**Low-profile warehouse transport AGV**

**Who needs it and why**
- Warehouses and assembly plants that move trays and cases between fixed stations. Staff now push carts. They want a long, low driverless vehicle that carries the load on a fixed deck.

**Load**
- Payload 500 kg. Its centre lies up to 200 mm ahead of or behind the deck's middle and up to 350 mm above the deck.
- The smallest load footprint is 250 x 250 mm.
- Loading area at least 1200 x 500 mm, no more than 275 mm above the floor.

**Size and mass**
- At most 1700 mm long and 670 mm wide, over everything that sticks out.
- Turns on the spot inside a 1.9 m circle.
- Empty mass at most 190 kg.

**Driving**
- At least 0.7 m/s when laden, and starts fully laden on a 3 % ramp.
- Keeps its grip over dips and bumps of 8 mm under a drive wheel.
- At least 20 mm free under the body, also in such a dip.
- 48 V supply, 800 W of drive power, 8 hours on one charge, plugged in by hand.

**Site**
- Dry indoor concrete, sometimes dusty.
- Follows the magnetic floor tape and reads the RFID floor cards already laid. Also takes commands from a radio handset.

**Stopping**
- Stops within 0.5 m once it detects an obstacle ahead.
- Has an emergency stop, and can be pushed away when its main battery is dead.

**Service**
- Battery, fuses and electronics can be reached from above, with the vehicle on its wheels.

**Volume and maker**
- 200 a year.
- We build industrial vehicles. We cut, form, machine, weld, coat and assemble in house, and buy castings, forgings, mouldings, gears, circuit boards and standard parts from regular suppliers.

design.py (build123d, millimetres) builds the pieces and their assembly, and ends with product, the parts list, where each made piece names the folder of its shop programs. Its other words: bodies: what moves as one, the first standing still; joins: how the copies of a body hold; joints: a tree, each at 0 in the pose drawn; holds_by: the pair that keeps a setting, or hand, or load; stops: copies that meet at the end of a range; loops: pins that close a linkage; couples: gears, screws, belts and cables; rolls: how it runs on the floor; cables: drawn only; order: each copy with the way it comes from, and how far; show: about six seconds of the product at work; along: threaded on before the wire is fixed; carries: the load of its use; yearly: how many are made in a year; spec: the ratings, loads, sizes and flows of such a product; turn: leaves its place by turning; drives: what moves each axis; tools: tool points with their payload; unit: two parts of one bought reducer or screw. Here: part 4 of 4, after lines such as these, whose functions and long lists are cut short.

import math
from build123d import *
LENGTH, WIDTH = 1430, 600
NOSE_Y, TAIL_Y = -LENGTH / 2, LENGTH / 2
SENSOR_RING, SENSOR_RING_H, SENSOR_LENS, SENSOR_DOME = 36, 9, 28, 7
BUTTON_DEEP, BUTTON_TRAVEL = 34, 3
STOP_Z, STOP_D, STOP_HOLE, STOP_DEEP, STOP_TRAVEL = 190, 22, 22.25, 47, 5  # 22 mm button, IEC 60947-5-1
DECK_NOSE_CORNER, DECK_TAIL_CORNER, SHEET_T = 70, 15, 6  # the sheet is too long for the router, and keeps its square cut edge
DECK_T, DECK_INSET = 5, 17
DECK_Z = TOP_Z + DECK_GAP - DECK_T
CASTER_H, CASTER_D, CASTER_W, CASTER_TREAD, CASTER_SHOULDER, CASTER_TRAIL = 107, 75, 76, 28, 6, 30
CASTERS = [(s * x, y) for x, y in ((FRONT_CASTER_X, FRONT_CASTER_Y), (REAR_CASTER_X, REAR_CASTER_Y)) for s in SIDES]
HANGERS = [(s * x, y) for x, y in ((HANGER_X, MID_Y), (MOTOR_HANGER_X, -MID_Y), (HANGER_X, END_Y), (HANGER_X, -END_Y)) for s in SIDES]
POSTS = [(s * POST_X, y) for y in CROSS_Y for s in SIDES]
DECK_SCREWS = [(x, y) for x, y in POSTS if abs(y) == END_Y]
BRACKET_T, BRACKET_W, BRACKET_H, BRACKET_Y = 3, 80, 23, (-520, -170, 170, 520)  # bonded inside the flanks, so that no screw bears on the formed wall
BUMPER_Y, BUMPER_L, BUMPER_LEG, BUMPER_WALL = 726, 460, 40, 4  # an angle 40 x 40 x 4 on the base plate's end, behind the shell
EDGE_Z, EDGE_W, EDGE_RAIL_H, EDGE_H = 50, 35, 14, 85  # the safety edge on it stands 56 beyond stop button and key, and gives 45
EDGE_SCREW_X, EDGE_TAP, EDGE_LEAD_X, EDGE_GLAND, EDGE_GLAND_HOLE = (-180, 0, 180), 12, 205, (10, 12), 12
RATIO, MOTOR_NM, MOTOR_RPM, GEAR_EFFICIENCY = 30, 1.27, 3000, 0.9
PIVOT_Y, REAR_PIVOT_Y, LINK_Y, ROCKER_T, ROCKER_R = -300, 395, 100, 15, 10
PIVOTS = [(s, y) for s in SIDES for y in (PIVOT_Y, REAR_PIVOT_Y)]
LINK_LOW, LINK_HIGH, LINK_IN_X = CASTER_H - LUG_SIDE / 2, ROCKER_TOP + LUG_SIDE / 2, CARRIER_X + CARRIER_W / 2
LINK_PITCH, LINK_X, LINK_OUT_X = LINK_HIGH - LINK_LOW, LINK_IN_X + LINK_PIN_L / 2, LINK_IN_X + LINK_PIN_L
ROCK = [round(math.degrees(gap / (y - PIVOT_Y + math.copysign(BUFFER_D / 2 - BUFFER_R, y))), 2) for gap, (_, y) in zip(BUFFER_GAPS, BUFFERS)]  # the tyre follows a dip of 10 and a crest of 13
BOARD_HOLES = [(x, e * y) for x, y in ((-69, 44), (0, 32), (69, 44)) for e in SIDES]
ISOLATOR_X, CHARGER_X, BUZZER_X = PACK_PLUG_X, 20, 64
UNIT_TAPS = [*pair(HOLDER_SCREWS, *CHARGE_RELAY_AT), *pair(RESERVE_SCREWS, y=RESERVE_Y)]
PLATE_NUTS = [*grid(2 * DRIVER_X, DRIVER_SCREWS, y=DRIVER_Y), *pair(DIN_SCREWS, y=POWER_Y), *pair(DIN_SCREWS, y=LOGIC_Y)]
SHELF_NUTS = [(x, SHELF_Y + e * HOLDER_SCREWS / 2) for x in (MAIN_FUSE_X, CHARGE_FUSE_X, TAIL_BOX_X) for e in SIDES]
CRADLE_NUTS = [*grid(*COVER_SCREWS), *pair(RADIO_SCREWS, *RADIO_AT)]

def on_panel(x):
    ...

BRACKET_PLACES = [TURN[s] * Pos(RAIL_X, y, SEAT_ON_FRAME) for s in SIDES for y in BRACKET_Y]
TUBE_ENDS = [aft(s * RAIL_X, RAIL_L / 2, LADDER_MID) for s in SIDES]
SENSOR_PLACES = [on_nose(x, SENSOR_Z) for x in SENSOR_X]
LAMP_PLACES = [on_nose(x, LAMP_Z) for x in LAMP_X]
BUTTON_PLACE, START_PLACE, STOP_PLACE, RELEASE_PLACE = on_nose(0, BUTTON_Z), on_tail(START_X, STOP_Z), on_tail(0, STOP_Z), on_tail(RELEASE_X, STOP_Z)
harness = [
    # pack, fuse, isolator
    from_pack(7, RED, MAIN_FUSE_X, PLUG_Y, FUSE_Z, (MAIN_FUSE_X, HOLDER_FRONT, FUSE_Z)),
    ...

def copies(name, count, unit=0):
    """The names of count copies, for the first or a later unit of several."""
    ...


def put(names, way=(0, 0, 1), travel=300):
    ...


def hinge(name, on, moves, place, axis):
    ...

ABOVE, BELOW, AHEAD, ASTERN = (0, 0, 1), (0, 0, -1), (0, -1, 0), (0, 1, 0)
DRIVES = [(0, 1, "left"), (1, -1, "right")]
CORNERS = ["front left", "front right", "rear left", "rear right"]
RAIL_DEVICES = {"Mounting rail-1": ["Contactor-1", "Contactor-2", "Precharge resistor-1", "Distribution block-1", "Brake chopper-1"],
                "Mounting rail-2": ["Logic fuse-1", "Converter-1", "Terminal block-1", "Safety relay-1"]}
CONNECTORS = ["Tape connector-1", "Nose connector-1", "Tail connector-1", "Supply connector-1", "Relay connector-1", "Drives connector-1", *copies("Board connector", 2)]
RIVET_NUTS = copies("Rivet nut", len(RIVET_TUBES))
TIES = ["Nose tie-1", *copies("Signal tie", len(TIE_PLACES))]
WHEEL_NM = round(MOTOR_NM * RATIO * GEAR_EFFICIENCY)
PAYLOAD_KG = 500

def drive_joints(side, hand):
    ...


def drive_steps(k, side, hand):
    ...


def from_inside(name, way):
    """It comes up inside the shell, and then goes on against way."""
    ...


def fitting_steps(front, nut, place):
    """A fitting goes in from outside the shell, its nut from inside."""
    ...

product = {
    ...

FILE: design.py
    "joints": [
        *drive_joints(1, "left"),
        *drive_joints(-1, "right"),
        *[hinge(f"{corner} swivel", on, f"{corner} fork", (x, y, CASTER_H), (0, 0, 1)) for corner, on, (x, y) in zip(CORNERS, ("left rocker", "right rocker", "left rear rocker", "right rear rocker"), CASTERS)],
        *[hinge(f"{corner} caster", f"{corner} fork", f"{corner} wheel", (x, y + CASTER_TRAIL, CASTER_D / 2), (1, 0, 0)) for corner, (x, y) in zip(CORNERS, CASTERS)],
        *[{"name": name, "type": "slide", "on": "frame", "moves": f"{name} button", "at": list(place.position), "axis": list(-Plane(place).z_dir), "range": [0, BUTTON_TRAVEL]}
          for name, place in (("halt", BUTTON_PLACE), ("start", START_PLACE))],
        {**hinge("release", "frame", "release key", RELEASE_PLACE.position, Plane(RELEASE_PLACE).z_dir), "range": [-90, 0], "holds_by": ["Release switch lock-1", "Release switch head-1"]},
        # the head latches in, and a twist lets it out; only the push is a joint
        {"name": "stop", "type": "slide", "on": "frame", "moves": "stop button", "at": list(STOP_PLACE.position), "axis": list(-Plane(STOP_PLACE).z_dir), "range": [0, STOP_TRAVEL], "holds_by": ["Stop button head-1", "Stop button body-1"]},
        {**hinge("isolate", "frame", "isolator key", on_panel(ISOLATOR_X).position, (0, 1, 0)), "range": [0, 90], "holds_by": ["Isolator key-1", "Isolator-1"]},
    ],
    "loops": [{"between": [f"{hand} link", f"{hand} rear rocker"], "at": [side * LINK_X, LINK_Y, LINK_HIGH], "axis": [1, 0, 0]} for _, side, hand in DRIVES],
    # The centre of the rated load belongs within 250 of the axle, and up to 400 over the deck: all six wheels then stay loaded, also in an emergency stop, with the buffers free.
    # At rest that holds for 500 kg from 400 ahead to 390 astern, and for 100 kg anywhere on the deck. Past its range a buffer gives 200 N/mm; the rear one follows the front one within 0.5.
    "stops": [{"joint": f"{hand} suspension", "at": angle, "between": [buffer, member]}
              for k, _, hand in DRIVES for angle, buffer, member in zip(ROCK, copies("Buffer", 3, k), (f"Stop pad-{2 * k + 1}", "Cross member-3"))],
    "couples": [{"follows": f"{hand} motor", "drive": f"{hand} drive", "ratio": RATIO, "between": [f"Gearbox input-{k + 1}", f"Gearbox output-{k + 1}"], "unit": True} for k, _, hand in DRIVES],
    # Laden, each tyre presses with 1390 N (1210 to 1450 over the load's zone, either way), and grips to 830 N (500 N on a dusty floor); 667 kg on a 3 % slope at 0.3 m/s2 ask 265 N of it.
    # Swinging the laden casters round from rest takes 260 N m of yaw (150 dusty); the tyres give 340 (205), and the drives 370. The drivers hold the peak under the gearbox's 70 N m.
    "drives": [{"joint": f"{hand} drive", "by": [f"Motor stator-{k + 1}", f"Motor rotor-{k + 1}"], "rated": WHEEL_NM, "peak": 2 * WHEEL_NM, "speed": 6 * MOTOR_RPM / RATIO, "brake": True} for k, _, hand in DRIVES],
    "rolls": {"along": list(AHEAD), "wheels": [*[[f"{hand} drive", f"Tyre-{k + 1}"] for k, _, hand in DRIVES], *[[f"{corner} caster", f"Caster wheel-{k + 1}"] for k, corner in enumerate(CORNERS)]]},
    "tools": [{"on": "Deck sheet-1", "at": [0, 0, DECK_Z + DECK_T + SHEET_T], "payload_kg": PAYLOAD_KG}],
    "carries": [{"on": ["Deck sheet-1"], "newtons": round(9.81 * PAYLOAD_KG)}],
    "cables": harness,
    "order": [
        # the frame is welded, then reamed, tapped and coated
        {"put": ["Base plate-1"]},
        put(copies("Hanger", len(HANGERS))),
        put("Bumper bar-1"),
        put(copies("Cross member", 4)),
        put("Side rail-1", (1, 0, 0), 100),
        put("Side rail-2", (-1, 0, 0), 100),
        put(copies("Pivot stub", len(PIVOTS)), ABOVE, 60),
        *[put(copies("Inner cheek", 2, k), (-side, 0, 0), 30) for k, side, _ in DRIVES],
        *[put(copies("Outer cheek", 2, k), (side, 0, 0), 30) for k, side, _ in DRIVES],
        put(copies("Stop pad", len(PIVOTS)), BELOW, 30),
        put(copies("Deck post", len(POSTS)), ABOVE, 100),
        put(RIVET_NUTS, ABOVE, 30),
        *[put(name, Plane(end).z_dir, 30) for name, end in zip(copies("Tube plug", len(TUBE_ENDS)), TUBE_ENDS)],
        *[put(f"Rail grommet-{k + 1}", (-side, 0, 0), 30) for k, side, _ in DRIVES],
        put(["Edge rail-1", "Safety edge-1"], ASTERN, 60),
        put(copies("Edge screw", len(EDGE_SCREW_X)), AHEAD, 40),
        # running gear, with the frame on trestles
        *drive_steps(*DRIVES[0]),
        *drive_steps(*DRIVES[1]),
        *[put([f"Caster plate-{n}", f"Caster fork-{n}", f"Caster wheel-{n}"], BELOW, 150) for n in range(1, 5)],
        put(copies("Caster screw", 16), BELOW, 150),
        # floor sensors and the tail
        put("Reader window-1"),
        put(copies("Window screw", 4)),
        put("RFID reader-1"),
        put(copies("Reader screw", 2)),
        put("Tape bracket-1", AHEAD, 160),
        put(copies("Tape bracket screw", 2)),
        put("Tape sensor-1", BELOW, 80),
        put(copies("Tape sensor screw", 2)),
        put(["Charge relay-1", "Release battery-1"]),
        put(copies("Unit screw", len(UNIT_TAPS))),
        {"group": "tail panel", "steps": [
            {"put": ["Rear panel-1"]},
            put("Isolator-1", AHEAD, 80),
            put("Isolator nut-1", ASTERN, 40),
            put(["Charge socket-1", "Buzzer-1"], ASTERN, 60),
            *[put([f"Obstacle sensor-{n}", f"Sensor lens-{n}"], ASTERN, 80) for n in (4, 5)],
            put(["Socket nut-1", "Buzzer nut-1", "Sensor nut-4", "Sensor nut-5"], AHEAD, 80),
        ]},
        put("@tail panel"),
        put(copies("Panel screw", 2)),
        {"group": "shelf", "steps": [
            {"put": ["Fuse shelf-1"]},
            put(copies("Shelf nut", len(SHELF_NUTS)), BELOW, 20),
            put(["Main fuse-1", "Charge fuse-1"], ABOVE, 40),
            put(["Tail junction box-1", *copies("Tail plug", 2)], ABOVE, 40),
            put(copies("Fuse screw", len(SHELF_NUTS)), ABOVE, 60),
        ]},
        put("@shelf", ABOVE, 60),
        put(copies("Shelf washer", 2), ABOVE, 60),
        put(copies("Shelf screw", 2), ABOVE, 60),
        # power electrics and controller
        {"group": "power plate", "steps": [
            {"put": ["Electronics plate-1"]},
            put(copies("Plate nut", len(PLATE_NUTS)), BELOW, 20),
            put(list(RAIL_DEVICES), ABOVE, 40),
            put(copies("Rail screw", 4), ABOVE, 40),
            put(copies("Servo driver", 2), ABOVE, 40),
            put(copies("Driver screw", 4), ABOVE, 150),
            *[put(names, ABOVE, 150) for names in RAIL_DEVICES.values()],
        ]},
        put(copies("Plate spacer", 4)),
        put("@power plate"),
        put(copies("Plate washer", 4)),
        put(copies("Plate screw", 4)),
        {"group": "board", "steps": [{"put": ["Controller board-1"]}, put(CONNECTORS, ABOVE, 20)]},
        {"group": "controller", "steps": [
            {"put": ["Controller tray-1"]},
            put(copies("Standoff", len(BOARD_HOLES)) + copies("Tray nut", len(CRADLE_NUTS)), BELOW, 30),
            put("Grommet-1", ABOVE, 80),
            put("@board", ABOVE, 80),
            put(copies("Board screw", len(BOARD_HOLES)), ABOVE, 80),
            put(["Controller cover-1", "Radio-1"], ABOVE, 80),
            put(copies("Cover screw", 4) + copies("Radio screw", 2), ABOVE, 80),
        ]},
        put("@controller", ABOVE, 150),
        put(copies("Tray washer", 4), ABOVE, 80),
        put(copies("Tray screw", 4), ABOVE, 80),
        put(TIES[:-3], ABOVE, 30),
        put(TIES[-3:-1], ASTERN, 12),
        put(TIES[-1], (-1, 0, 0), 12),
        # the harness is drawn through the rails and laid here; the battery's bay stays open above
        put("Battery tray-1"),
        put(["Battery-1", "Battery plug-1", *copies("Pack connector", 2)]),
        {"group": "strap", "steps": [{"put": ["Battery strap-1"]}, put(copies("Strap pad", 2), BELOW, 200)]},
        put("@strap"),
        put(copies("Strap screw", 4)),
        # shell and deck
        {"group": "hood", "steps": [
            {"put": ["Shell-1"]},
            *[from_inside(name, (-side, 0, 0)) for k, side, _ in DRIVES for name in copies("Shell bracket", len(BRACKET_Y), k)],
            *[step for n, place in enumerate(SENSOR_PLACES, 1) for step in fitting_steps([f"Obstacle sensor-{n}", f"Sensor lens-{n}"], f"Sensor nut-{n}", place)],
            *[step for n, place in enumerate(LAMP_PLACES, 1) for step in fitting_steps([f"Lamp bezel-{n}", f"Lamp lens-{n}"], f"Lamp nut-{n}", place)],
            *[step for n, place in enumerate((BUTTON_PLACE, START_PLACE), 1) for step in fitting_steps([f"Button bezel-{n}", f"Button cap-{n}"], f"Button nut-{n}", place)],
            *fitting_steps(["Stop button body-1", "Stop button head-1"], "Stop button nut-1", STOP_PLACE),
            from_inside("Stop button contacts-1", -Plane(STOP_PLACE).z_dir),
            *fitting_steps(["Release switch head-1", "Release switch lock-1"], "Release switch nut-1", RELEASE_PLACE),
            from_inside("Release switch contacts-1", -Plane(RELEASE_PLACE).z_dir),
            {"group": "nose junction", "steps": [{"put": ["Junction mount-1"]}, put(["Junction box-1", *copies("Nose plug", 2)], BELOW, 40), put(copies("Junction screw", 2), ABOVE, 40)]},
            {"put": ["@nose junction"], "path": [[0, 0, -5], [0, 70, 0], [0, 0, -250]]},
        ]},
        # the two nose plugs and the two tail plugs hang on their leads, and are pushed home through the open top
        put("@hood"),
        put(copies("Bracket washer", len(BRACKET_PLACES)), ABOVE, 60),
        put(copies("Bracket screw", len(BRACKET_PLACES)), ABOVE, 60),
        {**put("Isolator key-1", ASTERN, 100), "turn": {"at": list(on_panel(ISOLATOR_X).position), "axis": list(ASTERN), "angle": 90}},
        {"group": "deck", "steps": [{"put": ["Deck plate-1"]}, put(copies("Deck boss", len(POSTS)) + copies("Deck stringer", 2), BELOW, 30), put("Deck sheet-1", ABOVE, 30)]},
        put("@deck", ABOVE, 60),
        *[put(copies(name, len(DECK_SCREWS)), ABOVE, 60) for name in ("Deck screw", "Deck plug")],
    ],
    "show": [
        {"move": {"start": BUTTON_TRAVEL}, "seconds": 0.3},
        {"move": {"start": 0}, "light": True, "seconds": 0.3},
        {"move": {"roll": 750}, "seconds": 1.8},
        {"move": {f"{corner} swivel": 180 for corner in CORNERS}, "seconds": 0.8},
        {"move": {"roll": 0}, "seconds": 4, "steady": True},
    ],
    "spec": {"size": [WIDTH, BUMPER_Y + EDGE_H - NOSE_Y + SENSOR_RING_H + SENSOR_DOME, DECK_Z + DECK_T + SHEET_T], "grams": 150000, "volts": 48, "watts": 800, "run_hours": 8,
             "loads": [{"joint": f"{hand} drive", "newton_metres": 2 * WHEEL_NM} for _, _, hand in DRIVES]},
}
